**Kick-off: wheeled robot for inspecting substations**

Our customer is a start-up that sells inspection rounds to grid operators. It needs a battery robot that patrols a high-voltage yard by itself, stops at set points and aims its instruments at insulators and busbars. The instruments must locate electrical discharge by its ultrasound, find hot joints and read gauges. The first five robots must be in yards within six months, and 50 a year follow. The instruments will change as users report back, so they must come off without disturbing the rest.

Targets:
- Pass a 650 mm gate, turn round in a 1.3 m aisle, and sidestep to line up with a charging post.
- Charge from the posts already installed: upright inductive plates, centred 335 ± 10 mm above ground.
- Stay below 1.1 m, wherever the instruments look, to keep clear of live parts.
- Weigh at most 85 kg, the limit of the service van's hoist.
- Drive at 1 m/s on paving and rolled gravel, and climb 10 % slopes.
- Run 5 hours on a charge at an average of 180 W. The system voltage is 38.4 V, to suit the customer's service equipment.
- Aim at any bearing, from 25° below level to 55° above, and hold that aim without power.
- Work outdoors in rain and dust, to IP54.
- Stop for people by means that don't depend on the navigation software, to PL d of ISO 13849-1.

Build cost should stay below 40,000 dollars, instruments included. We build it in our own machining and sheet-metal shop. No single tool may cost more than 5,000 dollars, and our gear hobber only feeds straight across a blank.

The designer's answer:

**Loads from the yard**

I size the drives at the 85 kg limit, or 834 N. A 10 % slope takes 83 N and gravel about 67 N (8 % of the weight), so the wheels must push 150 N. I allow for jolts of 3 g at paving joints.

**Design decisions**

1. **Three steered, driven wheels.** Two driven wheels with casters would be cheaper, but can't sidestep to the charging post, and casters dig into gravel. Four steered wheels resist tipping better, but need suspension to keep all four loaded. A fourth unit also adds 4.8 kg in motor, tyre, brake, steering motor and driver alone. Three wheels always stand firm. They sit at x ±190, y −255 and at x 0, y 290, with the single wheel leading on patrol. The price is tipping: with the estimated 69 kg over the body's middle, 677 N × 95 / 287 mm = about 220 N on a leading deck corner lifts a wheel. Feet under the leading corners, just off the ground, must catch the robot; their clearance over gravel has to be worked out, and they may shade the scanner.

2. **Motor and brake inside each 200 mm wheel.** The push of 150 N asks 150 × 0.1 / 3 = 5 N m a wheel; the direct-drive motor gives 8 N m, and 20 at peak. There is no gearbox to seal. A spring-applied 8 N m brake beside the stator holds 80 N a wheel with the power off. The 6005 bearing fixes the wheel on its C45 axle and the 6003 floats. A 3 g jolt puts 1,170 N on the leading wheel, 40 mm from the key seat in the axle's 20 mm end: 47 N m, or about 80 MPa with the key seat and the 10 mm bore taken off. The key seat's notch and the nut's preload add to that, so the axle's fatigue life has to be worked out.

3. **Steering through the contact patch.** Weight then doesn't turn the fork. The single wheel carries about 390 N. Scrubbing on the spot takes about 0.8 × 390 N × 20 mm = 6 N m. A 0.32 N m servo gives 0.32 × 20 × 3 × 0.9 = 17 N m through its gearhead and a 20:60 gear pair. Each spindle runs in two 32005X tapered bearings. A side force of 195 N at the ground, 245 mm below the lower bearing, bends it with 48 N m, or 35 MPa in a 25 mm shaft with a 14 mm bore. The hub's cable climbs through that bore into a 700 mm slack loop, which spreads the twist of 120° each way.

4. **A flat base, with a folded hood over it.** A moulded shell would need a tool far above 5,000 dollars. Instead, deck and both ends are one blank of 2 mm 5052, folded and rolled. Battery, drives and power electronics stand on, or hang from, a 6 mm 6061 base of 552 × 760 mm. Four profile posts carry the positioner's load from the deck to the base, so the thin skin doesn't bear it.

5. **Instruments on top of the tilt axis.** Slung beside it they would balance, but each change of instrument would mean a new yoke. On a platform they unscrew from simple L brackets. Their weight then asks an estimated 6.8 N m at 65° up, still to be tested. A torsion spring of 4 mm wire gives 43 N mm a degree from −35°, so it takes 4.3 N m of that and leaves 2.5 N m. The tilt axis is 148 mm above the deck; the head's plug would meet the deck at 69°, so travel ends at 65°.

6. **Worm drives that hold their aim.** A geared servo would need a brake on each axis. A single-start worm with a 3.6° lead (tangent 0.063) locks itself at a friction of 0.12. A small stepper gives tilt 0.32 × 64 × 0.42 = 8.6 N m at 30°/s, and the same drive serves pan. Straight-hobbed teeth would touch the worm only at a point, so the bronze wheel is throated. Our hobber would cut the throat's outer flanks away, so the gaps are milled on five axes. That costs more time, but no tool. Shims centre the throat, and an eccentric sleeve sets the backlash.

7. **Instrument cases from stock tube.** Billet cases would be mostly chips. Tubes of 150 × 75 × 3 and 100 × 80 × 3 mm get bonded corner bars and milled end plates. One case holds 32 ultrasonic microphones and a camera, the other a zoom and a thermal camera. The microphones lie on no lattice, which avoids grating lobes.

8. **Plastic where radio must pass.** Satellite receiver and radio sit in PA12 boxes on the metal deck. The boxes stand within the sweep of the head's tail and cord, which costs some tilt.

9. **Stopping apart from navigation.** A safety scanner, a pressure-sensitive edge and a stop button feed a safety relay, which takes off motor torque and closes the brakes. Down a 10 % slope, 240 N less 83 N slows 85 kg at 1.85 m/s², or about 330 mm from 1.1 m/s. A 500 mm field would leave about 0.15 s for the scanner, relay and brakes to respond, and nothing for the scanner's measuring error. The patrol field, still set at 500 mm, must therefore reach 800 mm ahead of the safety edge. Less the 330 mm, and 100 mm for that error, it leaves 370 mm, or about 0.3 s to respond, which is to be tested.

10. **Energy.** A 27 Ah pack holds 1,037 Wh. It hangs in a box under the base, which keeps the mass low, and slides out to the side. The 7 A charger fills it in about 3.9 h.

**Making, at 50 a year**

- Shell, brackets and battery box: laser-cut and folded 5052. Bends need relief at the corners.
- Base, support and motor plates: cut from 6 mm 6061. One router set-up cuts the base's locating holes, so the steering gears need no setting.
- Hub shells and covers: turned 6061, with related seats cut in one chucking. Bearing hubs: turned 6061, the lower bearing seat in soft jaws bored for the spigot.
- Axles and spindles: turned and ground C45. Their lip seals run on separate hardened 420 sleeves. Pan uses the same spindle, hub and bearings as steering.
- Steering gears and pinions: hobbed C45.
- Pan housing: sand-cast A356 with 1° draft, then milled. A billet of its size would weigh 9.7 kg.
- Positioner covers, arms and end plates: milled 6061.
- Deck boxes and charger cover: powder-printed PA12, without a mould.
- Gaskets: laser-cut closed-cell foam, squeezed by a third against hard stops.
- Bought: wheel motors, brakes, servos, steppers, bearings, encoders, slip ring, battery, scanner, computer and camera cores.

**Assembly and service**

1. Build each wheel on its axle; check the brake's 0.3 mm gap before the hub shell closes it.
2. Join leg, yoke and spindle, and fit the wheel.
3. Pin the bearing hubs to the base, pass the spindles up, then add gears, nuts and motors.
4. Fit drivers, power parts, computer and motion board.
5. Build the positioner. Shim the worm wheels, slide the worms in from the side and set their backlash before the covers close.
6. Bolt positioner, posts and deck boxes to the hood, and lower it on to the base.
7. Add charger, scanner, battery box and side panels; plug in the battery last.

For service, a wheel leaves with its own short lead and plug, and the battery's outside plug makes the robot dead. Pan's supply and data pass through a slip ring; a coiled cord takes the head's tilt.

**Check against the brief**

- 650 mm gate: to be tested. The robot needs about 605 mm at worst, with a wheel turned across 290 mm out on one side and the head, looking 65° up, 315 mm out on the other. But the scanner's slow field, 120 mm round its guard, is 620 mm wide, which leaves 15 mm a side for steering, far less than the scanner's error of 100 mm. A narrower field for gates, and the speed it allows, have to be worked out.
- 1.3 m aisle: to be tested. If the robot turned about its middle, the safety edge's corners would sweep 1,145 mm, but the slow field about 1,300 mm, so a wall might stop the turn. The controller must therefore turn it about a point 80 mm further forward, which the model doesn't set yet; there the field sweeps 2 × (√(190² + 415²) + 120) = 1,153 mm, and the body's rear corners about 1,100 mm. The 73 mm left a side is also within the scanner's error, so this field must shrink too. Sidestepping: met, all wheels steer 120° each way and need 90°.
- Charging post: to be tested. The receiver is centred at 333 mm, so a post at 345 mm stands 12 mm off, and more as the tyres wear; the current that still passes has to be measured.
- Below 1.1 m: met, 950 mm at worst, with the head 30° down.
- 85 kg: to be tested; estimated at 69 kg.
- 1 m/s and 10 %: 1.1 m/s, and 5 of 8 N m; to be tested on gravel.
- 5 hours at 180 W: to be tested with a cold pack; 1,037 / 180 = 5.8 h to empty. Turning for home at 25 % charge would end patrol after 4.3 h, so the threshold, still 25 % in the model, must drop to 13 %: 0.87 × 1,037 / 180 = 5.0 h, with 45 min for the way home. That leaves nothing for cold or ageing, so a larger pack has to be worked out.
- Aim at any bearing, −25 to +55°: missed with the body still. Travel is −30 to +65°, but tilt is capped at 45° for pan −170 to −145°, at 10° for −145 to −95° and at 50° for 85 to 125°. Pan also leaves 20° uncovered on the robot's right. The robot turns on the spot to reach these. Will the customer accept that turn?
- Aim held without power: to be tested under vibration; at rest the worms' lead angle locks them.
- IP54: to be tested.
- Stopping for people to PL d: not shown yet when driving forward. The whole chain's failure rates and diagnostics have to be worked out, and its stop tested once the patrol field is set to 800 mm. Missed when backing, sidestepping or turning on the spot: scanner fields and edge guard only the leading end, and the relay just holds the speed to 0.2 m/s. Pressure-sensitive edges must guard the other sides too, and meet a foot before a wheel does; their depth and the speed have to be worked out within the gate's width, and so that the receiver still reaches its post.
- First five in six months: to be tested by the build; there are no injection moulds to wait for, but the pan housing needs a casting pattern.
- Instruments that come off: met, each unscrews from its bracket.
- Discharge, hot joints and gauges: to be tested at a yard's distances.
- 40,000 dollars: not costed; the parts list has to be priced before release, and the casting pattern quoted against the limit of 5,000 dollars a tool. Three wheel units, the folded shell, stock-tube cases, printed boxes and shared spindle parts keep the build cost down.

Known weak spots are tipping under a leaning person, tilt lost over the deck boxes, and a safety edge only 380 mm wide, which leaves the body's corners to the scanner. The worm wheels' contact also depends on careful shimming and running in.

The model that follows has neither the feet against tipping nor the edges for the other sides yet; both must be settled before its release.

design.py (build123d, millimetres) builds the pieces and their assembly, and ends with product, the parts list, where each made piece names the folder of its shop programs. Part 1 of 5:

FILE: design.py
"""Substation inspection robot: three steered hub-motor wheels, a sheet shell and a worm-driven pan-tilt with two instruments."""
import math
from collections import defaultdict

from build123d import *


# ---------------------------------------------------------------- sizes
SHEET, BEND_R, PLATE = 2, 2, 6  # shell sheet, its inside radius, structural plate
HEAVY, HEAVY_R = 3, 4  # bracket sheet and its inside radius
JOURNAL, SEAT, PRESS, SLIP = 0.01, 0.02, 0.02, 0.02  # on diameter: k5 journals, N7 seats, keys and dowels, clearance off a shaft
SLIDE, HUB_GRIP = 0.01, 0.03  # on diameter: rings that slide on by hand; P7 for rings that turn with a hub, tight to 75 C
LONG_DOWEL, STOP_PIN = (4, 20), (6, 30)  # ISO 8734
END_FLOAT = 0.2  # between two ball bearings on one shaft
FOAM, FOAM_GAP, THIN_FOAM, THIN_GAP = 3, 2, 1.5, 1  # gaskets as cut, and squeezed by a third against a hard stop
SEAL_T = 1  # bonded seals under the screws that pass through a sealed wall

# Shell: the charger is at -y, the power button at -x
SILL, DECK = 266, 500
HOOD_H = DECK - SILL
HALF_LENGTH, HALF_WIDTH, LEAN, SHOULDER = 387, 280, 6.5, 28
SIDE_FACE = HALF_WIDTH - SHEET
SKIN_HALF, SKIN_FLANGE = SIDE_FACE - FOAM_GAP, 34
RIM_W, RIM_GAP, RIM_SCREW, RIM_WASHER = 21, 1.5, (266, 54), (10, 3.2, 2)
HOOP_W, SKIN_GROMMET, PLATE_GROMMET, LEAD_GROMMET = 24, 16, 24, 16
LEDGE_L, LEDGE_W, LEDGE_SCREW = 430, 24, (265, 190)
RECESS_W, RECESS_H, RECESS_D, RECESS_Z = 266, 120, 35, 111
BUTTON_X, PORT_X, LAMP_X, PORT_EARS = -85, 8, 88, 23
PANEL_HOLE, STOP_AT = 22.3, (215, 262)  # IEC 60947-5-1 22 mm hole; the stop button stands on the deck

# Base and frame
BASE_W, BASE_L, BASE_Z = 2 * SKIN_HALF, 760, SILL - PLATE
PAN_Y = -20
POST, POST_X, POST_Y, POST_TAP = 20, 115, 75, 16
POST_L = HOOD_H - SHEET - PLATE
SHELL_SCREW_Y, SHELL_SCREW_X, TAB_SCREW_X = 367, 210, 96
TRAY_W, TRAY_L, TRAY_Y, MOUNT_H = 180, 350, -10, 15
MAIN_BOARD, MAIN_BOARD_Y, COMPUTER_Y, BOARD_T = (160, 140), 75, -80, 1.6
FAN_AT, VENT_AT, SONAR_AT, BATTERY_LEAD, PACK_LEAD, REVERSE_LEAD = (-150, 280), (150, 310), (254, 238), (236, 146), (200, 150), (72, -335)
FLANGE_T, FLANGE_L, SOCKET_H = 3, 10, 6  # ears and sockets of the bought modules

# Battery box
BATTERY_BOX_L, BATTERY_BOX_W, BATTERY_BOX_H, BATTERY_FLANGE = 440, 230, 112, 22
BATTERY_W, BATTERY_H, BATTERY_SOCKET, BATTERY_SOCKET_D, BATTERY_ELBOW = 190, 88, (-55, 44), 26, 20  # the socket is on the +x end
RAIL_L, RAIL_W, RAIL_Y, RAIL_SCREW_X = 430, 12, 50, 160  # off centre, so that the pack goes in one way only
DOOR_FLANGE, DOOR_SCREW_X, DOOR_SCREW_Z, LOCK_SCREW_Z = 68, 165, (14, 88), 14

# Charging receiver
BRACKET_Y, BRACKET_W, BRACKET_LOW, BRACKET_TOP = -393, 236, 150, 442
PAD, PAD_Z, PAD_D, PAD_SCREW = 196, 333, 31, 88
STAY_H, STAY_SCREW_X, COIL_T = 16, 50, 14  # the stay ties the bracket's top to the skin
STAY_Z = PAD_Z + PAD_SCREW - SILL

# Path sensors: the robot patrols toward +y and backs on to its charger
SCANNER, SCANNER_Y, SCANNER_SCREW, SCANNER_LEAD = (80, 95), 445, 30, (72, 335)  # its side and height
GUARD_HALF, GUARD_Y, GUARD_H, GUARD_SCREW_X = 190, (348, 495), 38, 170  # the tray that carries and guards it
EDGE, EDGE_Z, EDGE_SCREW_X = (380, 26, 45), -24, (60, 160)  # the safety edge on the tray's front
SENSOR_BEND, SENSOR_FOOT, SENSOR_TAB, SENSOR_W, SENSOR_SCREW = 100, 38, 104, 120, (45, -24)  # the bracket on the skin; its bend lies above the sill
SENSOR_DIP, DROP_SEAT, DEPTH_SEAT, SENSOR_HOLE = 40, 50, 85, 18.2  # drop sensor and depth camera look down by this angle
DEPTH_CAMERA, DEPTH_SCREW = (100, 30, 30), 35
SENSOR_LEADS = {"drop": (0, 162), "depth": (-72, 162), "edge": (110, 50)}  # through the skin
REVERSE_Y, REVERSE_Z, REVERSE_W, REVERSE_SCREW = -365, 164, 40, (12, -345)

# Wheel, along its axle with z outward
WHEEL_R, TYRE_HALF, RIM_R, LIP_R, HUB_BORE_R = 100, 31, 78, 84, 69
HUB_FACE, COVER_FACE, COVER_PCD, BRAKE_PCD = 44, -36, 147, 84
LEG_IN, LEG_T, LEG_W, LEG_END_R = -39, 18, 60, 24
HUB_FLOOR = (14.5, 41)  # radius and height of the relief behind the outer bearing
# The 6005 is the fixed bearing: a circlip holds it in the cover, and the axle nut clamps it between sleeve and shim. The 6003 floats on the axle
FIXED_Z, FIXED_W, BOSS_END, HUB_SEAL, COVER_CLIP = -29, 12, -13.5, (32, 42, 5), (49.5, 1.85, 1.75)  # DIN 472 47 x 1.75: groove, its width, ring
# The shim is chosen from 0.1 to 1, so that a feeler finds the brake's gap before the shell goes on
SHIM, BRAKE_GAP, DISC_Z = (35, 25, 0.5), 0.3, (-28, -23)  # DIN 988
SEAL_SLEEVE = (25 + SLIP, 32, 10)  # the lip seals of hubs and spindles run on it
HUB_VENT, HUB_VENT_AT = 3, (58, 0)
ENCODER_RING, ENCODER_Z, ENCODER_SUNK, ENCODER_GAP = (68, 52, 3), 26, 2, 1
STATOR_HUB, WEB, HEAD_FOOT, HEAD_SCREW, HEAD_PEG = -7, (-3, 3), 3, 13, (3, 5)  # the read head's pegs: diameter and place
AXLE_END, AXLE_BORE, AXLE_BORE_L, AXLE_COLLAR, AXLE_THREAD, STATOR_SEAT = -69, 10, 76, (FIXED_Z + FIXED_W + SHIM[2], -13), (20, 1.5), 28
KEY_W, KEY_L, KEY_DEEP, KEYWAY_UP = 6, 14, 3.5, 2.8  # DIN 6885 A 6 x 6
AXLE_KEYS, LEAD_SLOT, BRAKE_LEAD_R = (-47, -5.5), (14, 20, 9), 30
CIRCLIP_Z, CIRCLIP_GROOVE = 3, (26.6, 1.6)  # DIN 471 28 x 1.5
HUB_CABLE, WHEEL_PLUG = 7.5, (14, 56)

# Steering: (x, y), the angle of the fork, its angle when driving straight, the side on which the motor stands
WHEELS = {"left": ((-190, -255), -37, -90, 0), "right": ((190, -255), 37, 90, 180), "rear": ((0, 290), 180, 90, -90)}
STEER_RANGE = 120
YOKE_Z, YOKE_T, YOKE_R, REGISTER, LEG_SCREW_X = 206, 16, 45, 2, 18
YOKE_BORE, CABLE_WAY, LEG_POCKET = 32, 11, (52, 0)
LEG_REBATE = LEG_T + 0.4  # the leg seats on the rebate's floor, and has room on both sides
SPINDLE_Z = YOKE_Z + YOKE_T - REGISTER
SPINDLE_D, SPINDLE_BORE, SPINDLE_FLANGE, SPINDLE_PCD = 25, 14, 64, 48
CONE_SEAT, SPINDLE_MOUTH = SPINDLE_D - SLIDE, 2.5  # g6: the axes only swing, and the nut slides the cones to their preload
SPINDLE_FLANGE_T, CONE_W = 8, 15
SEAL_Z, CONE_Z, HUB_SEAT_Z, GEAR_Z, NUT_Z, RING_Z, TIP_Z = 9, (SPINDLE_FLANGE_T + SEAL_SLEEVE[2], 40), 40, 55, 77, 87, 96  # up the spindle
HUB_PCD, HUB_FLANGE, HUB_FLANGE_T, HUB_SPIGOT = 66, 76, 8, 55
HUB_PIN_ANGLE = 45  # two pins locate the hub, and stop the fork 125 degrees each way
HUB_PIN_SLOT = 7  # in the base, one pin has a reamed hole and the other a slot that points at it
GEAR_M, GEAR_TEETH, PINION_TEETH, GEAR_BACKLASH = 1.5, 60, 20, 0.1
GEAR_L, GEAR_HUB, GEAR_FACE = NUT_Z - GEAR_Z, 36, 10
PINION, PINION_KEY, PINION_SCREW_Z = (12, 26, 14), (5, 2.3), 5  # face, hub, bore; keyway for DIN 6885 A 5 x 5
GEAR_REACH = GEAR_M * (GEAR_TEETH + PINION_TEETH) / 2
PILLAR_H, GEARHEAD_PILOT, GEARHEAD_PCD, GEARMOTOR_L = 35, 40, 52, 135
PILLAR_D, PILLAR_SPIGOT, PILLAR_TAP = 12, (7, 4), 11
RING_D, RING_H, RING_SEAT, READ_R, READ_SCREW, READ_LEAD = 40, 8, 22, 28.5, 8, 5  # ring encoder and its read head, 1.5 apart

# Pan-tilt, above the deck; the instruments look toward -x of the tilt frame
PAN, TILT, TILT_Z = -18, 40.5, 148
PAN_RANGE, TILT_RANGE = 170, (-30, 65)
TILT_OVER_BOXES = [((-170, -145), 45), ((-145, -95), 10), ((85, 125), 50)]  # pan angles at which tail and cord pass over a deck box, and the highest tilt there
TILT_STOP_R, TILT_STOP_SLOT, TILT_STOP_PROUD, TILT_OVERRUN = 35, 6, 9, 0.5
GABLE = [(77, 40), (77, 174), (50, 211), (20, 226)]
WINDOW = [(72, 52), (72, 160), (58, 168), (58, 190), (46, 207), (19, 221)]
HOUSING_HALF, COVER_T, COVER_R, COVER_REBATE, DRAFT = 63, 12, 3, 3, 1
HOUSING_Z, FLOOR_Z, FLOOR_PAD, PAN_SPINDLE_Z = GABLE[0][1], 54, 88, 6
COVER_SCREWS, COVER_DOWELS = [(x, z) for x in (-66, 66) for z in (47, 176)], [(-40, 46), (40, 46)]
TILT_SEAL, SEAL_SEAT, ANVIL_WAY = (25, 40, 5), 5.5, 36  # the seat's depth; the drive cover's bore behind its bearing passes a tube of 26 x 32
COVER_BORES, COVER_POCKET, COVER_GRIP = (47 - SEAT, TILT_SEAL[1] - SEAT, 27), (64, -90), 7  # 6005, seal, shaft
PEDESTAL_D, PEDESTAL_H, PEDESTAL_PCD, DRAIN = 108, 37, 93, 4
O_RING, O_RING_GAP = (102, 2), 1.5  # under the pedestal, squeezed by a quarter
FLOOR_SOCKETS, FLOOR_SOCKET_ANGLES, FLOOR_ELBOW, FLOOR_ARM, FLOOR_PLUG_L = [(-52, -45), (-52, 45)], (-55, 55), 20, 40, 28
PAN_STOP_Z, PAN_STOP_R, SLIP_RING_L, SLIP_RING_TOP = 27, 32, 36, 5
WORM_M, WORM_TEETH, WORM_D, WORM_HELIX, WORM_BACKLASH = 1, 64, 16, 3.6, 0.08
WORM_LEAD = math.pi * WORM_M / math.cos(math.radians(WORM_HELIX))
WORM_REACH = (WORM_TEETH * WORM_LEAD / math.pi + WORM_D) / 2
WORM_FACE, WORM_HALF, WORM_NECK, WORM_ROOT, WORM_Z = 12, 8, 13.4, WORM_D / 2 - 1.2 * WORM_M, 23
# The wheel's throat wraps the worm; a shim under its hub, chosen from 0.1 to 1, centres it on the worm's axis
THROAT_R, THROAT_Z, THROAT_RIM, THROAT_CHAMFER = WORM_D / 2 - WORM_M, GEAR_L - WORM_FACE / 2, 67, 1.5
FLANK_R, ROOT_ROUND = WORM_D / 2 + WORM_M + 0.05, 0.5  # the wheel's flanks run just past the worm's tip, and close in a full round
# The worm runs in two 6801 back to back, whose end play a nut takes out; an Oldham coupling drives it, so that the stepper's shaft bears torque only
WORM_BEARINGS, WORM_THREAD, WORM_RELIEF, WORM_END, WORM_CENTRE = (20, 42), (10, 0.75), (8.8, 1.6), 57, 3
STUB_D, STUB_END, STUB_FLAT, STEPPER_SHAFT = 5, 15.5, 2, 10
COUPLING_D, COUPLING_L, COUPLING_X, COUPLING_SCREWS = 15, 16, 10, (3, 13)
# The bearings lie off centre in a sleeve: turned in its block, it moves the worm 0.25 toward the wheel or from it, and so sets the backlash
SLEEVE_D, SLEEVE_L, SLEEVE_FLANGE, SLEEVE_BORES = 26, WORM_BEARINGS[1] + 5 - WORM_BEARINGS[0], (42, 4), (21 + SLIDE, 18.5)  # 6801 and its shoulder
ECCENTRIC, SLEEVE_PCD, SLEEVE_SWING = 0.35, 34, 45
HOLDER_W, HOLDER_T, HOLDER_SCREWS, HOLDER_DOWELS = 34, 18, [(10, 13.5), (-10, 4.5)], [(10, 4.5), (-10, 13.5)]
HOLDER_X = WORM_BEARINGS[0] + SLEEVE_L - SLEEVE_FLANGE[1] - HOLDER_T
BLOCK_X, BLOCK_T, BLOCK_W, BLOCK_SCREWS, BLOCK_DOWEL = 20, 10, 40, (4, -10), -3  # the motor's block
BLOCK_NOTCH = (7.5, 16)  # depth and width of the way for the wheel's rim
BLOCK_BORES, NEMA17 = (18.5, 22.1), 31  # way for the coupling; NEMA 17 pilot and screws
# The balance spring gives 43 N mm a degree from its slack tilt on, which lies below the range: it is wound one way only, to 730 MPa
SPRING_WIRE, SPRING_R, SPRING_PITCH, SPRING_TURNS, SPRING_BEND, SPRING_LEG = 4, 24, 4.4, 7, 6, 6
SPRING_ANCHOR, SPRING_SLACK, SPRING_HOLE = -30, -35, 4.5  # the fixed leg's angle, and the tilt at which the spring is slack
MANDREL, SPRING_FLANGE, SPRING_BOSS = (40, 42), (60, 6), 11  # the spring hub's diameters and lengths
BOSS_H = GEAR_Z + PAN_SPINDLE_Z - FLOOR_Z
ARM_Y, ARM_T, ARM_END, ARM_TOP, ARM_KNEE, ARM_SCREW = 79, 16, 22, 62, (42, 46), (21, 54)
ARM_CHAMFER, ARM_STEP = 2, ARM_KNEE[1] - 0.5
SHAFT_HALF, SHAFT_BORE, SHAFT_COLLAR, SHAFT_FLAT, SET_SCREW_Y = 90, 12, 30, 11.5, 84.5
SHAFT_SHOULDER = HOUSING_HALF - BOSS_H
PLATFORM_T, PLATFORM_R, PLATFORM_L, PLATFORM_TOP, LOAD_SCREW = 5, 6.5, 104, 92, (35, 52)
DRIVE_BOARD, DRIVE_BOARD_HOLES, STANDOFF_H = (108, 70), [(-48, 27), (48, 27), (-26, -29), (26, -29)], 10

# Instruments: width, height, front, tail, height of the centre line
HEAD, CAMERA = (75, 150, -110, 160, 181), (80, 100, -98, 130, 162)
CASE_WALL, CASE_R, END_T = 3, 1, 8  # the cases are stock rectangular tube
TIE_BAR, BACK_GASKET, REST_SPACER = 8, (110, 84), (10, 5.3, 6)
END_SCREW, END_TAP, GASKET_W, END_RIM = CASE_WALL + TIE_BAR / 2, 12, 4, (6.5, 11)  # the screws' distance from the faces, and the rim round a plate's hollow
HEAD_WALL, FRONT_WALL, TAIL_WALL, SOCKET_HOLE, GLAND_HOLE = 4, 5, 3, 16.3, 12.2
SOUND_PORT, HEAD_EYE, CAMERA_EYE, FIN_GROOVES = (2.5, 8.5), (16, 22.2), (28, 34.2), (23, 33)  # port and horn; eyes: opening and seat of the window
HANGER_Y, HANGER_L, HANGER_X, HANGER_SCREW = 95, 152, 24, (45, 33)
ARRAY_BOARD, ARRAY_PLUG, ARRAY_SCREW, LENS_SCREW = (58, 126), (14, 21), 35, 22
# The microphones lie on no lattice, so that the array has no grating lobes
MICS = [(6, -57), (18, -57), (-6, -55), (24, -48), (-17, -47), (12, -45), (1, -43), (-8, -39), (-20, -38), (19, -37), (-8, -29), (5, -25), (-16, -24), (15, -24), (24, -21), (-3, -19),
        (8, -16), (-15, -13), (24, -8), (-21, 8), (24, 9), (-11, 14), (11, 14), (20, 28), (-21, 30), (-9, 33), (-20, 43), (5, 47), (-12, 48), (-19, 57), (-1, 57), (16, 57)]
CHASSIS_T, CHASSIS_W, CHASSIS_SCREW = 8, 77, 32
CORE_Y, CORE_FRONT, CORE_SCREWS, SPLITTER_X = 23, 82, (-68, -28), 66
CORES = {"Zoom camera": (-CORE_Y, 100), "Thermal camera": (CORE_Y, 80)}  # place and length
PICKUP_AT, GLAND_AT, HEAD_SOCKET_Y = (28, 22), (-20, 180), -30
FITTING_SEAL, BREATHER_AT = (18, 12.7, 1.5), (0, 20)

# Deck: centre, then width, length, height
NAV_BOX, RADIO_BOX, IMU = ((-186, -195), (110, 135, 80)), ((0, 265), (90, 65, 62)), ((108, -283), (45, 55, 28))
BOX_WALL, LID_T, LID_STOP, BOX_EAR, NAV_SOCKET_Z, TIE_AT = 3, 6, 7, 11, 36, (-15, -293)

# Bought modules: width, length, height, sockets; and where those on the base stand
MODULES = {
    "Servo driver": (97, 130, 31, [(30, -45), (-25, -45), (30, 45), (-25, 45), (30, 0), (-25, 0)]),
    "Contactor": (48, 44, 56, [(-13, 11), (13, -11), (-13, -11), (13, 11)]),
    "Precharge unit": (28, 36, 30, [(0, -9), (0, 9)]),
    "Fuse holder": (32, 64, 28, [(0, 22), (-8, -20), (8, 0), (8, -22), (-8, 0)]),
    "Bus block": (76, 18, 22, [(x, 0) for x in (30, 15, 0, -15, -30)]),
    "Converter": (74, 74, 32, [(-22, 0), (22, 22)]),
    "Safety relay": (45, 90, 80, [(-12, -36), (12, -36), (12, -12), (12, 12), (-12, -12), (-12, 12), (-12, 36)]),
    "Charge controller": (110, 70, 35, [(0, 20), (40, 20), (-40, 20)]),
    "Computer": (150, 110, 48, [(x, 40) for x in (-60, -36, -12, 12, 36, 60)] + [(-60, -40), (60, -40)]),
    "Array processor": (86, 126, 22, [(0, -45), (-21, 45), (21, 45)]),
    "Satellite receiver": (60, 70, 24, [(0, 25), (0, -10)]),
    "Power splitter": (24, 50, 20, [(0, -17), (0, 0), (0, 17)]),
    "Radio": (38, 44, 18, [(-8, 0)]),
}
ON_BASE = [("Servo driver", (-195, -95)), ("Servo driver", (195, -95)), ("Servo driver", (-195, 100)), ("Contactor", (215, 80)), ("Fuse holder", (160, 105)),
           ("Precharge unit", (155, 33)), ("Bus block", (208, 3)), ("Converter", (195, 212)), ("Safety relay", (128, 220)), ("Charge controller", (0, -280))]
MAIN_PLUGS = {"supply": (72, 48), "relay": (72, 22), "safe outputs": (72, -8), "can right": (72, -42), "button": (-72, 50), "can left": (-72, 20), "lamp left": (-72, -12), "computer": (-71, -42),
              "fan": (-54, 63), "sonar left": (-30, 63), "drop": (-4, 63), "sonar right": (22, 63), "battery": (48, 63),
              "charger": (-48, -63), "positioner": (-22, -63), "reverse": (4, -63), "lamp right": (28, -63), "release": (50, -63)}
DRIVE_PLUGS = {"supply": (40, -10), "pan motor": (-46, -22), "tilt motor": (-46, 10), "pan encoder": (0, -28), "tilt encoder": (-14, -27)}

PITCH = {3: 0.5, 4: 0.7, 5: 0.8, 6: 1, 8: 1.25, 16: 1.5, 18: 1}
CLEARANCE = {3: 3.4, 4: 4.5, 5: 5.5, 6: 6.6, 8: 9}
COUNTERBORE = {3: 6, 4: 7.5, 5: 9.5, 6: 11, 8: 14}
CLINCH = {3: (4.2, 6.3, 1.5), 4: (5.4, 7.9, 2), 5: (6.4, 8.7, 2), 6: (8.7, 11, 4)}  # hole, body, height
SPACERS = {3: (6, 3.2, THIN_GAP), 4: (8, 4.3, FOAM_GAP)}  # outside, bore, height
UP, DOWN = (Align.CENTER, Align.CENTER, Align.MIN), (Align.CENTER, Align.CENTER, Align.MAX)
CUT = Mode.SUBTRACT


# ---------------------------------------------------------------- features
def polar(r, degrees):
    return r * math.cos(math.radians(degrees)), r * math.sin(math.radians(degrees))


def bolt_circle(pcd, count, start=0):
    return [polar(pcd / 2, start + 360 * k / count) for k in range(count)]


def corners(x, y, centre=(0, 0)):
    return [(centre[0] + i * x, centre[1] + j * y) for i in (-1, 1) for j in (-1, 1)]


def sites(out, points):
    """Places on a face, each with its z along the face's outward normal."""
    return [Plane(p, z_dir=out).location for p in points]


def top(z, points=((0, 0),)):
    return sites((0, 0, 1), [(x, y, z) for x, y in points])


def bottom(z, points=((0, 0),)):
    return sites((0, 0, -1), [(x, y, z) for x, y in points])


def journal(d):
    return (d + JOURNAL) / 2


def bearing_seat(d):
    return (d - SEAT) / 2


def slip(d):
    return (d - SLIP) / 2


def sliding(d):
    return (d - SLIDE) / 2


def hub_seat(d):
    return (d - HUB_GRIP) / 2


def rod(d, z0, z1, at=((0, 0),), mode=Mode.ADD):
    with Locations(*top(z0, at)):
        Cylinder(d / 2, z1 - z0, align=UP, mode=mode)


def block(width, length, z0, z1, at=((0, 0),), r=0, mode=Mode.ADD):
    with BuildSketch(Plane.XY.offset(z0)) as plan:
        with Locations(*at):
            RectangleRounded(width, length, r) if r else Rectangle(width, length)
    extrude(plan.sketch, z1 - z0, mode=mode)


def drill(at, d, depth, blind=False):
    with Locations(*at):
        Cylinder(d / 2, depth, align=DOWN, mode=CUT)
    if blind:
        with Locations(*[place * Pos(0, 0, -depth) for place in at]):
            Cone(0, d / 2, d / 2 / math.tan(math.radians(59)), align=DOWN, mode=CUT)


def tap(at, size, depth, blind=False):
    drill(at, size, depth)
    if blind:
        drill(at, size - PITCH[size], depth + 2.5 * PITCH[size], blind=True)


def counterbore(at, size, depth, sunk):
    drill(at, CLEARANCE[size], depth)
    drill(at, COUNTERBORE[size], sunk)


def countersink(at, size, depth):
    drill(at, CLEARANCE[size], depth)
    with Locations(*at):
        Cone(0, 1.12 * size, 1.12 * size, align=DOWN, mode=CUT)


def seat(at, d, depth, lead=0.4):
    """A flat-bottomed bore with a lead-in."""
    drill(at, d, depth)
    with Locations(*at):
        Cone(d / 2, d / 2 + lead, lead, align=DOWN, mode=CUT)


def dowel_hole(at, d, depth):
    """Reamed and blind."""
    drill(at, d, depth)
    drill(at, round(d - 0.2, 1), depth + 1.5, blind=True)


def keyseat(r, z, length=KEY_L, width=KEY_W - PRESS, deep=KEY_DEEP):
    with BuildSketch(Plane((r - deep, 0, z), x_dir=(0, 0, 1), z_dir=(1, 0, 0))) as slot:
        SlotOverall(length, width)
    extrude(slot.sketch, deep + 1, mode=CUT)


def keyway(r, z0, z1, width=KEY_W, up=KEYWAY_UP):
    block(r + up, width, z0, z1, [((r + up) / 2, 0)], mode=CUT)


def turned(*outline):
    """Half section of a turned piece from its corners (r, z); a third number chamfers that corner."""
    points = []
    for k, (r, z, *edge) in enumerate(outline):
        here = Vector(r, z)
        sides = [Vector(*outline[n % len(outline)][:2]) - here for n in (k - 1, k + 1)]
        points += [here + side.normalized() * edge[0] for side in sides] if edge else [here]
    with BuildSketch(Plane.XZ) as half:
        Polygon(*points, align=None)
    return half.sketch


def ring_groove(r0, r1, z, width):
    revolve(turned((r0, z), (r1, z), (r1, z + width), (r0, z + width)), Axis.Z, mode=CUT)


def rounded(plane, points, radii):
    """A polygon with a radius for all corners, or one for each."""
    radii = radii if isinstance(radii, list) else [radii] * len(points)
    with BuildSketch(plane) as shape:
        Polygon(*points, align=None)
        for point, r in zip(points, radii):
            if r:
                fillet(shape.vertices().sort_by_distance(Vector(*point))[0], r)
    return shape.sketch


def beside(line, distance):
    """The polyline that runs a distance to the left of another."""
    ways = [(Vector(*b) - Vector(*a)).normalized() for a, b in zip(line, line[1:])]
    lefts = [Vector(-w.Y, w.X) for w in (ways[0], *ways, ways[-1])]
    moved = [Vector(*p) + (a + b) * (distance / (1 + a.dot(b))) for p, a, b in zip(line, lefts, lefts[1:])]
    return [(p.X, p.Y) for p in moved]


def bent(plane, line, t, *radii):
    """Section of a bent sheet that lies to the left of line, with the inside radius of each bend."""
    left = [(b[0] - a[0]) * (c[1] - b[1]) > (b[1] - a[1]) * (c[0] - b[0]) for a, b, c in zip(line, line[1:], line[2:])]
    near = [0, *(r + t * turn for r, turn in zip(radii, left)), 0]
    far = [0, *(r + t * (not turn) for r, turn in zip(radii, left)), 0]
    return rounded(plane, [*line, *beside(line, t)[::-1]], near + far[::-1])


def mirrored(half):
    """A whole outline, anticlockwise, from its +x half."""
    return [*half, *[(-x, y) for x, y in half[::-1]]]


def involute_gear(module, teeth, backlash, z):
    """Outline of a 20 degree gear with a tooth on +x."""
    pressure, pitch = math.radians(20), module * teeth / 2
    base, tip, root = pitch * math.cos(pressure), pitch + module, pitch - 1.25 * module

    def half_angle(r):
        roll = math.acos(min(base / r, 1))
        return math.degrees(math.pi / 2 / teeth - backlash / 2 / pitch + math.tan(pressure) - pressure - math.tan(roll) + roll)

    flank = [root + (tip - root) * k / 4 for k in range(5)]
    with BuildSketch(Plane.XY.offset(z)) as outline:
        with BuildLine():
            for middle in (360 * k / teeth for k in range(teeth)):
                Spline(*[polar(r, middle - half_angle(r)) for r in flank])
                RadiusArc(polar(tip, middle - half_angle(tip)), polar(tip, middle + half_angle(tip)), -tip)
                Spline(*[polar(r, middle + half_angle(r)) for r in flank[::-1]])
                RadiusArc(polar(root, middle + half_angle(root)), polar(root, middle + 360 / teeth - half_angle(root)), -root)
        make_face()
    return outline.sketch


# ---------------------------------------------------------------- shell
def end_y(z, out=0):
    """Half the length of the skin at a height above the sill, moved outward by out."""
    return HALF_LENGTH + out / math.cos(math.radians(LEAN)) - z * math.tan(math.radians(LEAN))


def hood(out, low):
    return mirrored([(end_y(low, out), low), (end_y(HOOD_H + out, out), HOOD_H + out)])


def on_ends(points, out=0, ends=(-1, 1)):
    """Places (x, z) on the leaning ends of the skin."""
    along, up = polar(1, LEAN)
    return [site * Pos(0, 0, out) for end in ends for site in sites((0, end * along, up), [(x, end * end_y(z), z) for x, z in points])]


def module_screws(name, at=(0, 0)):
    return [(at[0], at[1] + side * (MODULES[name][1] + FLANGE_L) / 2) for side in (-1, 1)]


def box_screws(box, at=(0, 0)):
    return corners(box[1][0] / 2 - 16, box[1][1] / 2 + BOX_EAR / 2, at)


def box_lead(box, at=(0, 0)):
    return at[0], at[1] + box[1][1] / 2 - 13


SIDE_SCREWS = [(0, HOOD_H - 14), *mirrored([(end_y(15, -14), 15), (end_y(126, -14), 126), (332, HOOD_H - 14)])]
RIM_SCREWS = [(side * RIM_SCREW[0], RIM_SCREW[1]) for side in (-1, 1)]
STAY_SCREWS = mirrored([(STAY_SCREW_X, STAY_Z)])
TAB_SCREWS = corners(TAB_SCREW_X, SHELL_SCREW_Y) + mirrored([(GUARD_SCREW_X, SHELL_SCREW_Y)])  # these also hold the charger's bracket and the scanner's
SHELL_SCREWS = corners(SHELL_SCREW_X, SHELL_SCREW_Y) + TAB_SCREWS
PEDESTAL_SCREWS = bolt_circle(PEDESTAL_PCD, 4)
IMU_SCREWS = [(IMU[0][0] + side * (IMU[1][1] + FLANGE_L) / 2, IMU[0][1]) for side in (-1, 1)]
DECK_NUTS = box_screws(NAV_BOX, NAV_BOX[0]) + box_screws(RADIO_BOX, RADIO_BOX[0]) + IMU_SCREWS
POSTS = corners(POST_X, POST_Y)
END_GROMMETS = on_ends([(0, PAD_Z - SILL)], ends=[-1]) + on_ends(SENSOR_LEADS.values(), ends=[1])
SENSOR_FRAME = Plane((0, end_y(SENSOR_BEND), SENSOR_BEND), x_dir=(-1, 0, 0), z_dir=(0, *polar(1, LEAN))).location
SENSOR_SCREWS = mirrored([SENSOR_SCREW])
SENSOR_NUTS = [SENSOR_FRAME * at for at in top(0, SENSOR_SCREWS)]


def make_skin():
    foot = HALF_LENGTH - SKIN_FLANGE
    with BuildPart() as skin:
        extrude(bent(Plane.YZ, [(foot, 0), *hood(0, 0), (-foot, 0)], SHEET, BEND_R, SHOULDER - SHEET, SHOULDER - SHEET, BEND_R), SKIN_HALF, both=True)
        drill(bottom(0, SHELL_SCREWS), CLINCH[6][0], SHEET)
        drill(on_ends(RIM_SCREWS), CLINCH[3][0], SHEET + 1)
        drill(on_ends(STAY_SCREWS, ends=[-1]), CLEARANCE[5], SHEET + 1)
        drill(END_GROMMETS, SKIN_GROMMET, SHEET + 1)
        drill(SENSOR_NUTS, CLINCH[4][0], SHEET + 1)
        drill(top(HOOD_H, DECK_NUTS), CLINCH[4][0], SHEET)
        drill(top(HOOD_H, [box_lead(box, box[0]) for box in (NAV_BOX, RADIO_BOX)]), SKIN_GROMMET, SHEET)
        drill(top(HOOD_H, [(x, y + PAN_Y) for x, y in PEDESTAL_SCREWS]), CLEARANCE[6], SHEET)
        drill(top(HOOD_H, [(0, PAN_Y)]), 24, SHEET)
        drill(top(HOOD_H, [STOP_AT]), PANEL_HOLE, SHEET)
    return skin.part


def make_hoop():
    low, outer = SHEET + BEND_R + 1, SHOULDER - SHEET
    with BuildPart() as hoop:
        extrude(rounded(Plane.XY, hood(-SHEET, low) + hood(-SHEET - HOOP_W, low)[::-1], [0, outer, outer, 0, 3, 6, 6, 3]), PLATE)
        tap(top(PLATE, SIDE_SCREWS), 4, PLATE)
    return hoop.part


def make_side_gasket():
    """A self-adhesive frame that sticks to the side plate, and seals on the hoop and on the edges of skin and base; a spacer at each screw sets its squeeze."""
    with BuildPart() as gasket:
        extrude(rounded(Plane.XY, hood(0, -PLATE), [1, SHOULDER, SHOULDER, 1]), FOAM)
        extrude(rounded(Plane.XY, hood(-SHEET - HOOP_W, 0), 6), FOAM, mode=CUT)
        drill(top(FOAM, SIDE_SCREWS), SPACERS[4][0], FOAM)
    return gasket.part


def make_side_plate():
    out = RIM_GAP + SHEET
    with BuildPart() as plate:
        extrude(rounded(Plane.XY, hood(out, -PLATE), [1, SHOULDER + out, SHOULDER + out, 1]), SHEET)
        block(RECESS_W, RECESS_H, 0, SHEET, [(0, RECESS_Z)], r=2, mode=CUT)
        drill(top(SHEET, SIDE_SCREWS), CLEARANCE[4], SHEET)
    return plate.part


def make_side_ledge():
    """Lies on the base, and holds the side plate's lower edge on its gasket."""
    with BuildPart() as ledge:
        block(LEDGE_L, LEDGE_W, 0, PLATE, [(0, LEDGE_W / 2)], r=2)
        tap(top(PLATE, mirrored([(LEDGE_SCREW[1], SIDE_FACE - LEDGE_SCREW[0])])), 4, PLATE)
    return ledge.part


def make_side_rim():
    """Lies along x like the skin, which it overlaps."""
    with BuildPart() as rim:
        line = beside(hood(RIM_GAP, -PLATE), -SHEET)
        extrude(bent(Plane.YZ.offset(-RIM_W), line, SHEET, SHOULDER + RIM_GAP, SHOULDER + RIM_GAP), RIM_W)
        drill(on_ends([(RIM_SCREW[0] - SIDE_FACE, RIM_SCREW[1])], RIM_GAP + SHEET), CLEARANCE[3], SHEET + 1)
    return rim.part


def make_recess_tray():
    x, y, edge = RECESS_W / 2 + SHEET, RECESS_H / 2 + SHEET, SHEET + BEND_R
    with BuildPart() as tray:
        extrude(bent(Plane.XZ, [(-x, RECESS_D), (-x, 0), (x, 0), (x, RECESS_D)], SHEET, BEND_R, BEND_R), y - edge, both=True)
        extrude(bent(Plane.YZ, [(-y, RECESS_D), (-y, 0), (y, 0), (y, RECESS_D)], SHEET, BEND_R, BEND_R), x - edge, both=True)
        block(SHEET, RECESS_H - 0.6, edge + 1, RECESS_D, [(side * (x - SHEET / 2), 0) for side in (-1, 1)])
        block(RECESS_W - 0.6, SHEET, edge + 1, RECESS_D, [(0, side * (y - SHEET / 2)) for side in (-1, 1)])
        drill(top(SHEET, [(BUTTON_X, 0)]), PANEL_HOLE, SHEET)
        drill(top(SHEET, [(LAMP_X, 0)]), 8.2, SHEET)
        drill(top(SHEET, [(PORT_X + side * PORT_EARS, 0) for side in (-1, 1)]), CLEARANCE[3], SHEET)
        block(22, 13, 0, SHEET, [(PORT_X, 0)], r=1, mode=CUT)
    return tray.part


# ---------------------------------------------------------------- base and frame
HUB_SCREWS, HUB_PINS = bolt_circle(HUB_PCD, 6, 30), [polar(HUB_PCD / 2, side * HUB_PIN_ANGLE) for side in (1, -1)]
PILLARS = corners(60, 42, (22, 0))
BATTERY_SCREWS = [(x, side * (BATTERY_BOX_W + BATTERY_FLANGE + 2) / 2) for x in (-130, 0, 130) for side in (-1, 1)]
TRAY_MOUNTS = corners(TRAY_W / 2 - 20, TRAY_L / 2 - 15)
MAIN_BOARD_HOLES = corners(MAIN_BOARD[0] / 2 - 4, MAIN_BOARD[1] / 2 - 4) + [(side * x, side * y) for x, y in ((9, MAIN_BOARD[1] / 2 - 4), (56, 0)) for side in (-1, 1)]
SONARS = [(side * SONAR_AT[0], SONAR_AT[1]) for side in (-1, 1)]
REVERSE_SCREWS = mirrored([REVERSE_SCREW])
THIN_LEADS = [REVERSE_LEAD, PACK_LEAD, *mirrored([SCANNER_LEAD])]
FAN_SCREWS = corners(25, 25)  # 60 mm fan
FILTER_EARS = mirrored([(52, 0)])
FILTER_SCREWS = [(at[0] + x, at[1] + y) for at in (FAN_AT, VENT_AT) for x, y in FILTER_EARS]


def hub_frame(name):
    """A bearing hub's pins lie opposite the gear's pin when the wheel is straight."""
    at, _, straight, _ = WHEELS[name]
    return Pos(*at) * Rot(0, 0, straight + 90)


def motor_frame(name):
    at, _, _, side = WHEELS[name]
    return Pos(*at) * Rot(0, 0, side)


def round_wheels(points, frame=motor_frame):
    """Points of a steering unit, repeated at the three wheels."""
    moved = [(frame(name) * Pos(*p)).position for name in WHEELS for p in points]
    return [(p.X, p.Y) for p in moved]


def pillar_holes(repeat=list):
    """Two reamed holes on a diagonal locate the pillars; the other two are clear."""
    drill(top(PLATE, repeat(PILLARS[::3])), PILLAR_SPIGOT[0], PLATE)
    drill(top(PLATE, repeat(PILLARS[1:3])), PILLAR_SPIGOT[0] + 0.4, PLATE)


def make_base_plate():
    with BuildPart() as base:
        block(BASE_W, BASE_L, 0, PLATE, r=10)
        drill(top(PLATE, round_wheels([(0, 0)])), HUB_SPIGOT + 0.3, PLATE)
        drill(top(PLATE, SHELL_SCREWS + [(x, y + PAN_Y) for x, y in POSTS]), CLEARANCE[6], PLATE)
        drill(top(PLATE, corners(*LEDGE_SCREW)), CLEARANCE[5], PLATE)  # oversize, to set the gasket's gap
        drill(top(PLATE, [BATTERY_LEAD]), PLATE_GROMMET, PLATE)
        drill(top(PLATE, THIN_LEADS), LEAD_GROMMET, PLATE)
        drill(top(PLATE, round_wheels(HUB_PINS[:1], hub_frame)), STOP_PIN[0] + SLIP, PLATE)
        with BuildSketch(), Locations(*[hub_frame(name) * Pos(*HUB_PINS[1]) for name in WHEELS]):
            SlotOverall(HUB_PIN_SLOT, STOP_PIN[0] + SLIP, rotation=90)
        extrude(amount=PLATE, mode=CUT)
        pillar_holes(round_wheels)
        for row in range(-2, 3):  # air slots, too narrow for a finger
            block(52 - 4 * row * row, 7, 0, PLATE, [(FAN_AT[0], FAN_AT[1] + 12 * row)], r=3, mode=CUT)
            block(80, 7, 0, PLATE, [(VENT_AT[0], VENT_AT[1] + 13 * row)], r=3, mode=CUT)
        tap(top(PLATE, round_wheels(HUB_SCREWS, hub_frame) + BATTERY_SCREWS + REVERSE_SCREWS), 5, PLATE)
        tap(top(PLATE, [p for name, at in ON_BASE for p in module_screws(name, at)] + FILTER_SCREWS), 4, PLATE)
        tap(top(PLATE, [(x, y + TRAY_Y) for x, y in TRAY_MOUNTS] + [(x + FAN_AT[0], y + FAN_AT[1]) for x, y in FAN_SCREWS]), 4, PLATE)
        tap(top(PLATE, SONARS), 18, PLATE)
    return base.part


def post_section():
    """20 x 20 slot 6 profile with a core for M6."""
    with BuildSketch() as section:
        Rectangle(POST, POST)
        with PolarLocations(0, 4):
            Polygon((10, -3), (10, 3), (8.2, 3), (8.2, 5.5), (7.2, 5.5), (4.6, 2.9), (4.6, -2.9), (7.2, -5.5), (8.2, -5.5), (8.2, -3), align=None, mode=CUT)
        Circle(2.5, mode=CUT)
    return section.sketch


def make_post():
    with BuildPart() as post:
        extrude(post_section(), POST_L)
        tap(bottom(0) + top(POST_L), 6, POST_TAP)
    return post.part


def make_support_plate():
    with BuildPart() as plate:
        block(2 * POST_X + 28, 2 * POST_Y + 28, 0, PLATE, r=10)
        block(36, 110, 0, PLATE, [(-85, 0), (85, 0)], r=12, mode=CUT)
        drill(top(PLATE), 24, PLATE)
        drill(top(PLATE, PEDESTAL_SCREWS), CLEARANCE[6], PLATE)
        countersink(top(PLATE, POSTS), 6, PLATE)
    return plate.part


def make_electronics_tray():
    x = TRAY_W / 2
    with BuildPart() as tray:
        extrude(bent(Plane.XZ, [(-x, 14), (-x, 0), (x, 0), (x, 14)], SHEET, BEND_R, BEND_R), TRAY_L / 2, both=True)
        drill(bottom(0, TRAY_MOUNTS), CLEARANCE[4], SHEET)
        drill(bottom(0, module_screws("Computer", (0, COMPUTER_Y))), CLINCH[4][0], SHEET)
        drill(bottom(0, [(x, y + MAIN_BOARD_Y) for x, y in MAIN_BOARD_HOLES]), CLINCH[3][0], SHEET)
    return tray.part


def make_motion_board():
    with BuildPart() as board:
        block(*MAIN_BOARD, 0, BOARD_T)
        drill(top(BOARD_T, MAIN_BOARD_HOLES), 3.2, BOARD_T)
    return board.part


SCANNER_SCREWS = corners(SCANNER_SCREW, SCANNER_SCREW, (0, SCANNER_Y))
EDGE_SCREWS = mirrored([(x, 0) for x in EDGE_SCREW_X])
EDGE_SITE = Plane((0, GUARD_Y[1], EDGE_Z), x_dir=(1, 0, 0), z_dir=(0, 1, 0)).location
DROP_SITE, DEPTH_SITE = (Rot(SENSOR_DIP + LEAN, 0, 0) * Pos(0, along, HEAVY) for along in (DROP_SEAT, DEPTH_SEAT))
DEPTH_SCREWS = mirrored([(DEPTH_SCREW, 0)])
REVERSE_SITE = sites((0, -1, 0), [(0, REVERSE_Y, REVERSE_Z - BASE_Z)])[0]


def make_scanner_bracket():
    """A tray under the base's +y end, at z = 0. The scanner hangs inside its flanges, and the safety edge on its front is the first to touch."""
    x, (back, front), edge = GUARD_HALF, GUARD_Y, HEAVY + HEAVY_R
    with BuildPart() as bracket:
        extrude(bent(Plane.XZ.offset(edge - front), mirrored([(x, -GUARD_H), (x, 0)]), HEAVY, HEAVY_R, HEAVY_R), front - edge - back)
        extrude(bent(Plane.YZ, [(front, -GUARD_H), (front, 0), (back, 0)], HEAVY, HEAVY_R), x - edge, both=True)
        block(90, 60, -HEAVY, 0, mirrored([(110, SCANNER_Y - 10)]), r=12, mode=CUT)
        drill(top(0, [p for p in TAB_SCREWS if p[1] > 0]), CLEARANCE[6], HEAVY)
        drill(top(0, SCANNER_SCREWS), CLEARANCE[4], HEAVY)
        drill([EDGE_SITE * at for at in top(0, EDGE_SCREWS)], CLEARANCE[5], HEAVY)
    return bracket.part


def make_sensor_bracket():
    """Its foot lies on the skin's +y end, at z = 0; its tab aims drop sensor and depth camera at the ground ahead, over the safety edge."""
    with BuildPart() as bracket:
        extrude(bent(Plane.YZ, [(-SENSOR_FOOT, 0), (0, 0), polar(SENSOR_TAB, SENSOR_DIP + LEAN)], HEAVY, HEAVY_R), SENSOR_W / 2, both=True)
        drill(top(HEAVY, SENSOR_SCREWS) + [DEPTH_SITE * at for at in top(0, DEPTH_SCREWS)], CLEARANCE[4], HEAVY)
        drill([DROP_SITE], SENSOR_HOLE, HEAVY)
    return bracket.part


def make_sonar_bracket():
    """Hangs under the base, at z = 0, and holds a sensor behind the charger bracket's notch."""
    line = [(REVERSE_SCREW[1] + 12, 0), (REVERSE_Y, 0), (REVERSE_Y, REVERSE_Z - BASE_Z - 15)]
    with BuildPart() as bracket:
        extrude(bent(Plane.YZ, line, HEAVY, HEAVY_R), REVERSE_W / 2, both=True)
        drill(top(0, REVERSE_SCREWS), CLEARANCE[5], HEAVY)
        drill([REVERSE_SITE], SENSOR_HOLE, HEAVY)
    return bracket.part


# ---------------------------------------------------------------- battery box and charger
def on_walls(y, points):
    return [site for side in (-1, 1) for site in sites((0, side, 0), [(x, side * y, z) for x, z in points])]


DOOR_SCREWS = [(DOOR_SCREW_X, z) for z in DOOR_SCREW_Z]
RAIL_SCREWS = mirrored([(RAIL_SCREW_X, RAIL_Y)])
BATTERY_SITE = sites((1, 0, 0), [(BATTERY_BOX_L / 2, *BATTERY_SOCKET)])[0]

PAD_LOWER, PAD_UPPER, PAD_SIDES = mirrored([(PAD_SCREW, -PAD_SCREW)]), mirrored([(PAD_SCREW, PAD_SCREW)]), bolt_circle(2 * PAD_SCREW, 4)


def make_battery_tray():
    y, lip = BATTERY_BOX_W / 2, BATTERY_BOX_H - SHEET
    with BuildPart() as tray:
        line = [(-y - BATTERY_FLANGE, lip), (-y, lip), (-y, 0), (y, 0), (y, lip), (y + BATTERY_FLANGE, lip)]
        extrude(bent(Plane.YZ, line, SHEET, *[BEND_R] * 4), BATTERY_BOX_L / 2, both=True)
        drill(bottom(lip, BATTERY_SCREWS), CLEARANCE[5], SHEET)
        drill(bottom(0, RAIL_SCREWS), CLEARANCE[4], SHEET)
        drill(on_walls(y, mirrored(DOOR_SCREWS)), CLEARANCE[4], SHEET)
    return tray.part


def make_battery_door():
    """Closes the +x end of the tray; its wings lie inside the walls."""
    face, y, edge = BATTERY_BOX_L / 2 + SHEET, BATTERY_BOX_W / 2 - SHEET, SHEET + BEND_R
    with BuildPart() as door:
        line = [(face - DOOR_FLANGE, -y), (face, -y), (face, y), (face - DOOR_FLANGE, y)]
        extrude(bent(Plane.XY.offset(edge + 1), line, SHEET, BEND_R, BEND_R), BATTERY_BOX_H - 2 * edge - 2)
        block(SHEET, 2 * (y - edge - 1), 0, BATTERY_BOX_H - 0.5, [(face - SHEET / 2, 0)])
        drill(on_walls(y, DOOR_SCREWS), CLINCH[4][0], SHEET)
        drill(sites((1, 0, 0), [(face, 0, LOCK_SCREW_Z)]), CLEARANCE[5], SHEET)
    return door.part


def make_socket_door():
    """The door through which the pack's socket stands out."""
    with BuildPart() as door:
        add(make_battery_door())
        drill([Pos(SHEET, 0, SHEET) * BATTERY_SITE], BATTERY_SOCKET_D + 4, SHEET)
    return door.part


def make_battery_rail():
    with BuildPart() as rail:
        block(RAIL_L, RAIL_W, 0, PLATE, [(0, RAIL_Y)], r=5)
        tap(top(PLATE, RAIL_SCREWS), 4, PLATE)
    return rail.part


def make_charger_bracket():
    """Origin in the middle of the receiver, on the front face."""
    x, edge, low, high, shelf = BRACKET_W / 2, HEAVY + HEAVY_R, BRACKET_LOW - PAD_Z, BRACKET_TOP - PAD_Z, BASE_Z - PAD_Z
    wing, face = 42, x - edge - 1
    with BuildPart() as bracket:
        extrude(bent(Plane.XY.offset(low), [(-x, wing), (-x, 0), (x, 0), (x, wing)], HEAVY, HEAVY_R, HEAVY_R), shelf - edge - 2 - low)
        extrude(bent(Plane.YZ, [(21, high), (0, high), (0, low)], HEAVY, HEAVY_R), face, both=True)
        for line in ([(x, 3 * edge + low), (x, shelf), (x - 34, shelf)], [(34 - x, shelf), (-x, shelf), (-x, 3 * edge + low)]):
            extrude(bent(Plane.XZ.offset(-wing), line, HEAVY, HEAVY_R), wing - edge - 3)
        extrude(rounded(Plane.YZ, [(24, low), (wing, low), (wing, low + 80)], 0), x, both=True, mode=CUT)
        extrude(rounded(Plane.XZ, [(-20, low), (20, low), (20, low + 28), (-20, low + 28)], [0, 0, 3, 3]), HEAVY, both=True, mode=CUT)
        front = lambda points: sites((0, -1, 0), [(u, 0, v) for u, v in points])
        drill(front(PAD_LOWER), CLINCH[5][0], HEAVY)
        drill(front(PAD_UPPER), CLEARANCE[5], HEAVY)
        drill(front(PAD_SIDES), 8, HEAVY)
        drill(front([(0, 0)]), PLATE_GROMMET + 8, HEAVY)
        drill(front(mirrored([(86, low + 52), (98, low + 52)])), 5, HEAVY)
        drill(top(shelf, [(side * TAB_SCREW_X, -SHELL_SCREW_Y - BRACKET_Y) for side in (-1, 1)]), CLEARANCE[6], HEAVY)
    return bracket.part


def stay_depth(up):
    """From the bracket's back to the leaning skin."""
    return -BRACKET_Y - HEAVY - end_y(STAY_Z + up)


STAY_SECTION = [(0, -STAY_H / 2), *[(stay_depth(up), up) for up in (-STAY_H / 2, STAY_H / 2)], (0, STAY_H / 2)]


def make_charger_stay():
    with BuildPart() as stay:
        extrude(rounded(Plane.XY, STAY_SECTION, 0), PAD / 2, both=True)
        tap(sites((-1, 0, 0), [(0, 0, z) for z, _ in PAD_UPPER]), 5, 10, blind=True)
        tap(sites((*polar(1, -LEAN), 0), [(stay_depth(0), 0, z) for z, _ in STAY_SCREWS]), 5, 11, blind=True)
    return stay.part


def make_charger_plate():
    with BuildPart() as plate:
        block(PAD, PAD, 0, PLATE, r=6)
        drill(top(PLATE, PAD_LOWER + PAD_UPPER), CLEARANCE[5], PLATE)
        countersink(bottom(0, PAD_SIDES), 3, PLATE)
        drill(top(PLATE), PLATE_GROMMET, PLATE)
    return plate.part


def make_charger_cover():
    def outline(inset):
        with BuildSketch() as plan:
            Rectangle(PAD - 2 * inset, PAD - 2 * inset)
            with Locations(*corners(121, 121)):
                Circle(60 + inset, mode=CUT)
            fillet(plan.vertices(), 8 - inset)
        return plan.sketch

    with BuildPart() as cover:
        extrude(outline(0), PAD_D)
        fillet(cover.edges().group_by(Axis.Z)[-1], 4)
        extrude(outline(BOX_WALL), PAD_D - BOX_WALL, mode=CUT)
        rod(15, 0, PAD_D - BOX_WALL, PAD_SIDES)
        drill(bottom(0, PAD_SIDES), 4, 8)  # for M3 inserts
    return cover.part


# ---------------------------------------------------------------- wheel and steering
COVER_BOLTS, BRAKE_BOLTS, SPINDLE_SCREWS = bolt_circle(COVER_PCD, 6, 30), bolt_circle(BRAKE_PCD, 3, 60), bolt_circle(SPINDLE_PCD, 4, 45)
LEG_Y = -LEG_IN + LEG_T / 2
LEG_TOP = YOKE_Z + REGISTER - WHEEL_R
TRACK_R = sum(ENCODER_RING[:2]) / 4
HEAD_SCREWS, HEAD_PEGS = ([(-TRACK_R, side * y) for side in (-1, 1)] for y in (HEAD_SCREW, HEAD_PEG[1]))
HUB_SEAL_Z = FIXED_Z - HUB_SEAL[2] - 0.5
GEARHEAD_SCREWS, GEAR_PIN = bolt_circle(GEARHEAD_PCD, 4, 45), (0, -HUB_PCD / 2)


def make_hub_shell():
    """A recess, turned with the bearing's seat, centres the encoder ring."""
    recess, floor = ENCODER_RING[0] / 2 + SLIP, ENCODER_Z + ENCODER_RING[2]
    with BuildPart() as shell:
        revolve(turned((0, HUB_FACE), (71, HUB_FACE), (LIP_R, TYRE_HALF + 3), (LIP_R, TYRE_HALF), (RIM_R, TYRE_HALF), (RIM_R, -TYRE_HALF, 1),
                       (HUB_BORE_R, -TYRE_HALF, 0.5), (HUB_BORE_R, 22), (64, 22), (64, floor - ENCODER_SUNK), (recess, floor - ENCODER_SUNK, 0.3), (recess, floor),
                       (hub_seat(35), floor, 0.5), (hub_seat(35), 39), (HUB_FLOOR[0], 39), HUB_FLOOR, (0, HUB_FLOOR[1])), Axis.Z)  # 6003 seat
        tap(bottom(-TYRE_HALF, COVER_BOLTS), 4, 10, blind=True)
    return shell.part


def cover_section():
    spigot, bearing, seal, mouth = HUB_BORE_R - SLIP, hub_seat(47), bearing_seat(HUB_SEAL[1]), HUB_SEAL[0] / 2 + 1
    return turned((mouth, COVER_FACE), (LIP_R, COVER_FACE, 1), (LIP_R, -TYRE_HALF), (spigot, -TYRE_HALF), (spigot, DISC_Z[0], 0.5), (28, DISC_Z[0]), (28, BOSS_END, 0.5),
                  (bearing, BOSS_END, 0.5), (bearing, FIXED_Z), (seal, FIXED_Z, 0.5), (seal, HUB_SEAL_Z), (mouth, HUB_SEAL_Z))  # 6005 seat, 32 x 42 seal


def make_hub_cover():
    with BuildPart() as cover:
        revolve(cover_section(), Axis.Z)
        ring_groove(20, COVER_CLIP[0] / 2, FIXED_Z + FIXED_W, COVER_CLIP[1])
        drill(bottom(COVER_FACE, COVER_BOLTS + BRAKE_BOLTS), CLEARANCE[4], 8)
        drill(bottom(COVER_FACE, [HUB_VENT_AT]), HUB_VENT, 8)  # the hub breathes through a membrane, and so draws no water past its seal as it cools
    return cover.part


def sleeve_section(stock=0):
    (bore, outside, length), edge = SEAL_SLEEVE, 0.5 + 2 * stock
    return turned(*[(r, z, edge) for r, z in ((bore / 2 - stock, -stock), (outside / 2 + stock, -stock), (outside / 2 + stock, length + stock), (bore / 2 - stock, length + stock))])


def make_seal_sleeve():
    """A hard track that doesn't rust; retaining compound seals its bore."""
    with BuildPart() as sleeve:
        revolve(sleeve_section(), Axis.Z)
    return sleeve.part


def axle_section():
    """The bearings' inner rings stand still under their load, and slide on. The shoulders stand clear of the 6003 and of the leg."""
    outer, stator, inner, end = sliding(17), journal(STATOR_SEAT), sliding(25), slip(AXLE_THREAD[0])
    (low, high), shoulder = AXLE_COLLAR, LEG_IN + 1
    return turned((0, 39), (outer, 39, 0.5), (outer, 28), (11, 28), (11, 25), (stator, 25, 0.5), (stator, high), (15.5, high), (15.5, low),
                  (inner, low), (inner, shoulder, 0.5), (end, shoulder), (end, AXLE_END, 1), (0, AXLE_END))  # M20 x 1.5 at the leg's end


def make_axle():
    with BuildPart() as axle:
        revolve(axle_section(), Axis.Z)
        ring_groove(CIRCLIP_GROOVE[0] / 2, STATOR_SEAT, CIRCLIP_Z, CIRCLIP_GROOVE[1])  # the circlip takes the brake's thrust
        drill(bottom(AXLE_END), AXLE_BORE, AXLE_BORE_L, blind=True)
        keyseat(AXLE_THREAD[0] / 2, AXLE_KEYS[0])
        keyseat(STATOR_SEAT / 2, AXLE_KEYS[1])
        keyseat(STATOR_SEAT / 2, *LEAD_SLOT, STATOR_SEAT / 2 + 1)
    return axle.part


def make_leg():
    """Runs along +x from the axle up to the yoke."""
    with BuildPart() as leg:
        with BuildSketch():
            Circle(LEG_END_R)
            Polygon((0, -LEG_END_R), (LEG_TOP, -LEG_W / 2), (LEG_TOP, LEG_W / 2), (0, LEG_END_R), align=None)
        extrude(amount=LEG_T)
        block(44, 24, 0, 9, [LEG_POCKET], r=7, mode=CUT)
        seat(top(LEG_T), AXLE_THREAD[0], LEG_T)
        keyway(AXLE_THREAD[0] / 2, 0, LEG_T)
        tap(sites((1, 0, 0), [(LEG_TOP, side * LEG_SCREW_X, LEG_T / 2) for side in (-1, 1)]), 8, 18, blind=True)
    return leg.part


def make_yoke():
    tail = LEG_Y + LEG_T / 2 + 4
    with BuildPart() as yoke:
        with BuildSketch() as plan:
            Circle(YOKE_R)
            with Locations((0, tail / 2)):
                RectangleRounded(LEG_W, tail, 3)
            fillet([v for v in plan.vertices() if abs(math.hypot(v.X, v.Y) - YOKE_R) < 0.01 and v.Y > 10], 10)
        extrude(amount=YOKE_T)
        seat(top(YOKE_T), SPINDLE_FLANGE, REGISTER)
        drill(top(YOKE_T), YOKE_BORE, YOKE_T)
        block(2 * YOKE_R, LEG_REBATE, 0, REGISTER, [(0, LEG_Y)], mode=CUT)
        block(CABLE_WAY, tail, 0, CABLE_WAY, [(0, tail / 2)], mode=CUT)
        counterbore(bottom(0, SPINDLE_SCREWS), 6, YOKE_T, 6)
        counterbore(top(YOKE_T, [(side * LEG_SCREW_X, LEG_Y) for side in (-1, 1)]), 8, YOKE_T, 8.5)
    return yoke.part


def make_spindle():
    ground, free, bore, flange = CONE_SEAT / 2, slip(SPINDLE_D), SPINDLE_BORE / 2, SPINDLE_FLANGE / 2 - SLIP
    with BuildPart() as spindle:
        revolve(turned((bore, 0, SPINDLE_MOUTH), (flange, 0, 0.5), (flange, SPINDLE_FLANGE_T, 0.5), (ground, SPINDLE_FLANGE_T), (ground, GEAR_Z), (free, GEAR_Z + 1),
                       (free, RING_Z, 1), (RING_SEAT / 2 - SLIP, RING_Z), (RING_SEAT / 2 - SLIP, TIP_Z, 0.5), (bore, TIP_Z, 1)), Axis.Z)  # 32005X journals, M25 x 1.5 for the KMK 5 nut
        keyseat(SPINDLE_D / 2, GEAR_Z + GEAR_L / 2 - 1)
        tap(bottom(0, SPINDLE_SCREWS), 6, SPINDLE_FLANGE_T)
    return spindle.part


def make_bearing_hub():
    cup, flange = bearing_seat(47), HUB_SEAT_Z - HUB_FLANGE_T  # 32005X cups
    with BuildPart() as hub:
        revolve(turned((cup, SEAL_Z, 0.5), (28, SEAL_Z, 0.5), (28, flange), (HUB_FLANGE / 2, flange, 0.5), (HUB_FLANGE / 2, HUB_SEAT_Z, 0.5), (HUB_SPIGOT / 2 - SLIP, HUB_SEAT_Z),
                       (HUB_SPIGOT / 2 - SLIP, GEAR_Z, 1), (cup, GEAR_Z, 0.5), (cup, CONE_Z[1]), (20.5, CONE_Z[1]), (20.5, CONE_Z[0] + CONE_W), (cup, CONE_Z[0] + CONE_W)), Axis.Z)
        drill(top(HUB_SEAT_Z, HUB_SCREWS), CLEARANCE[5], HUB_FLANGE_T)
        drill(top(HUB_SEAT_Z, HUB_PINS), STOP_PIN[0] - PRESS, HUB_FLANGE_T)
    return hub.part


def gear_blank(tip, face, hub=GEAR_HUB, bore=SPINDLE_D):
    return turned((bore / 2, 0, 0.5), (hub / 2, 0, 0.5), (hub / 2, GEAR_L - face), (tip, GEAR_L - face), (tip, GEAR_L), (bore / 2, GEAR_L, 0.5))


def make_steering_gear():
    with BuildPart() as gear:
        extrude(involute_gear(GEAR_M, GEAR_TEETH, GEAR_BACKLASH, GEAR_L - GEAR_FACE), GEAR_FACE)
        rod(GEAR_HUB, 0, GEAR_L)
        revolve(gear_blank(GEAR_M * GEAR_TEETH, GEAR_FACE), Axis.Z, mode=Mode.INTERSECT)
        keyway(SPINDLE_D / 2, 0, GEAR_L)
        drill(top(GEAR_L, [GEAR_PIN]), STOP_PIN[0] - PRESS, GEAR_FACE)
    return gear.part
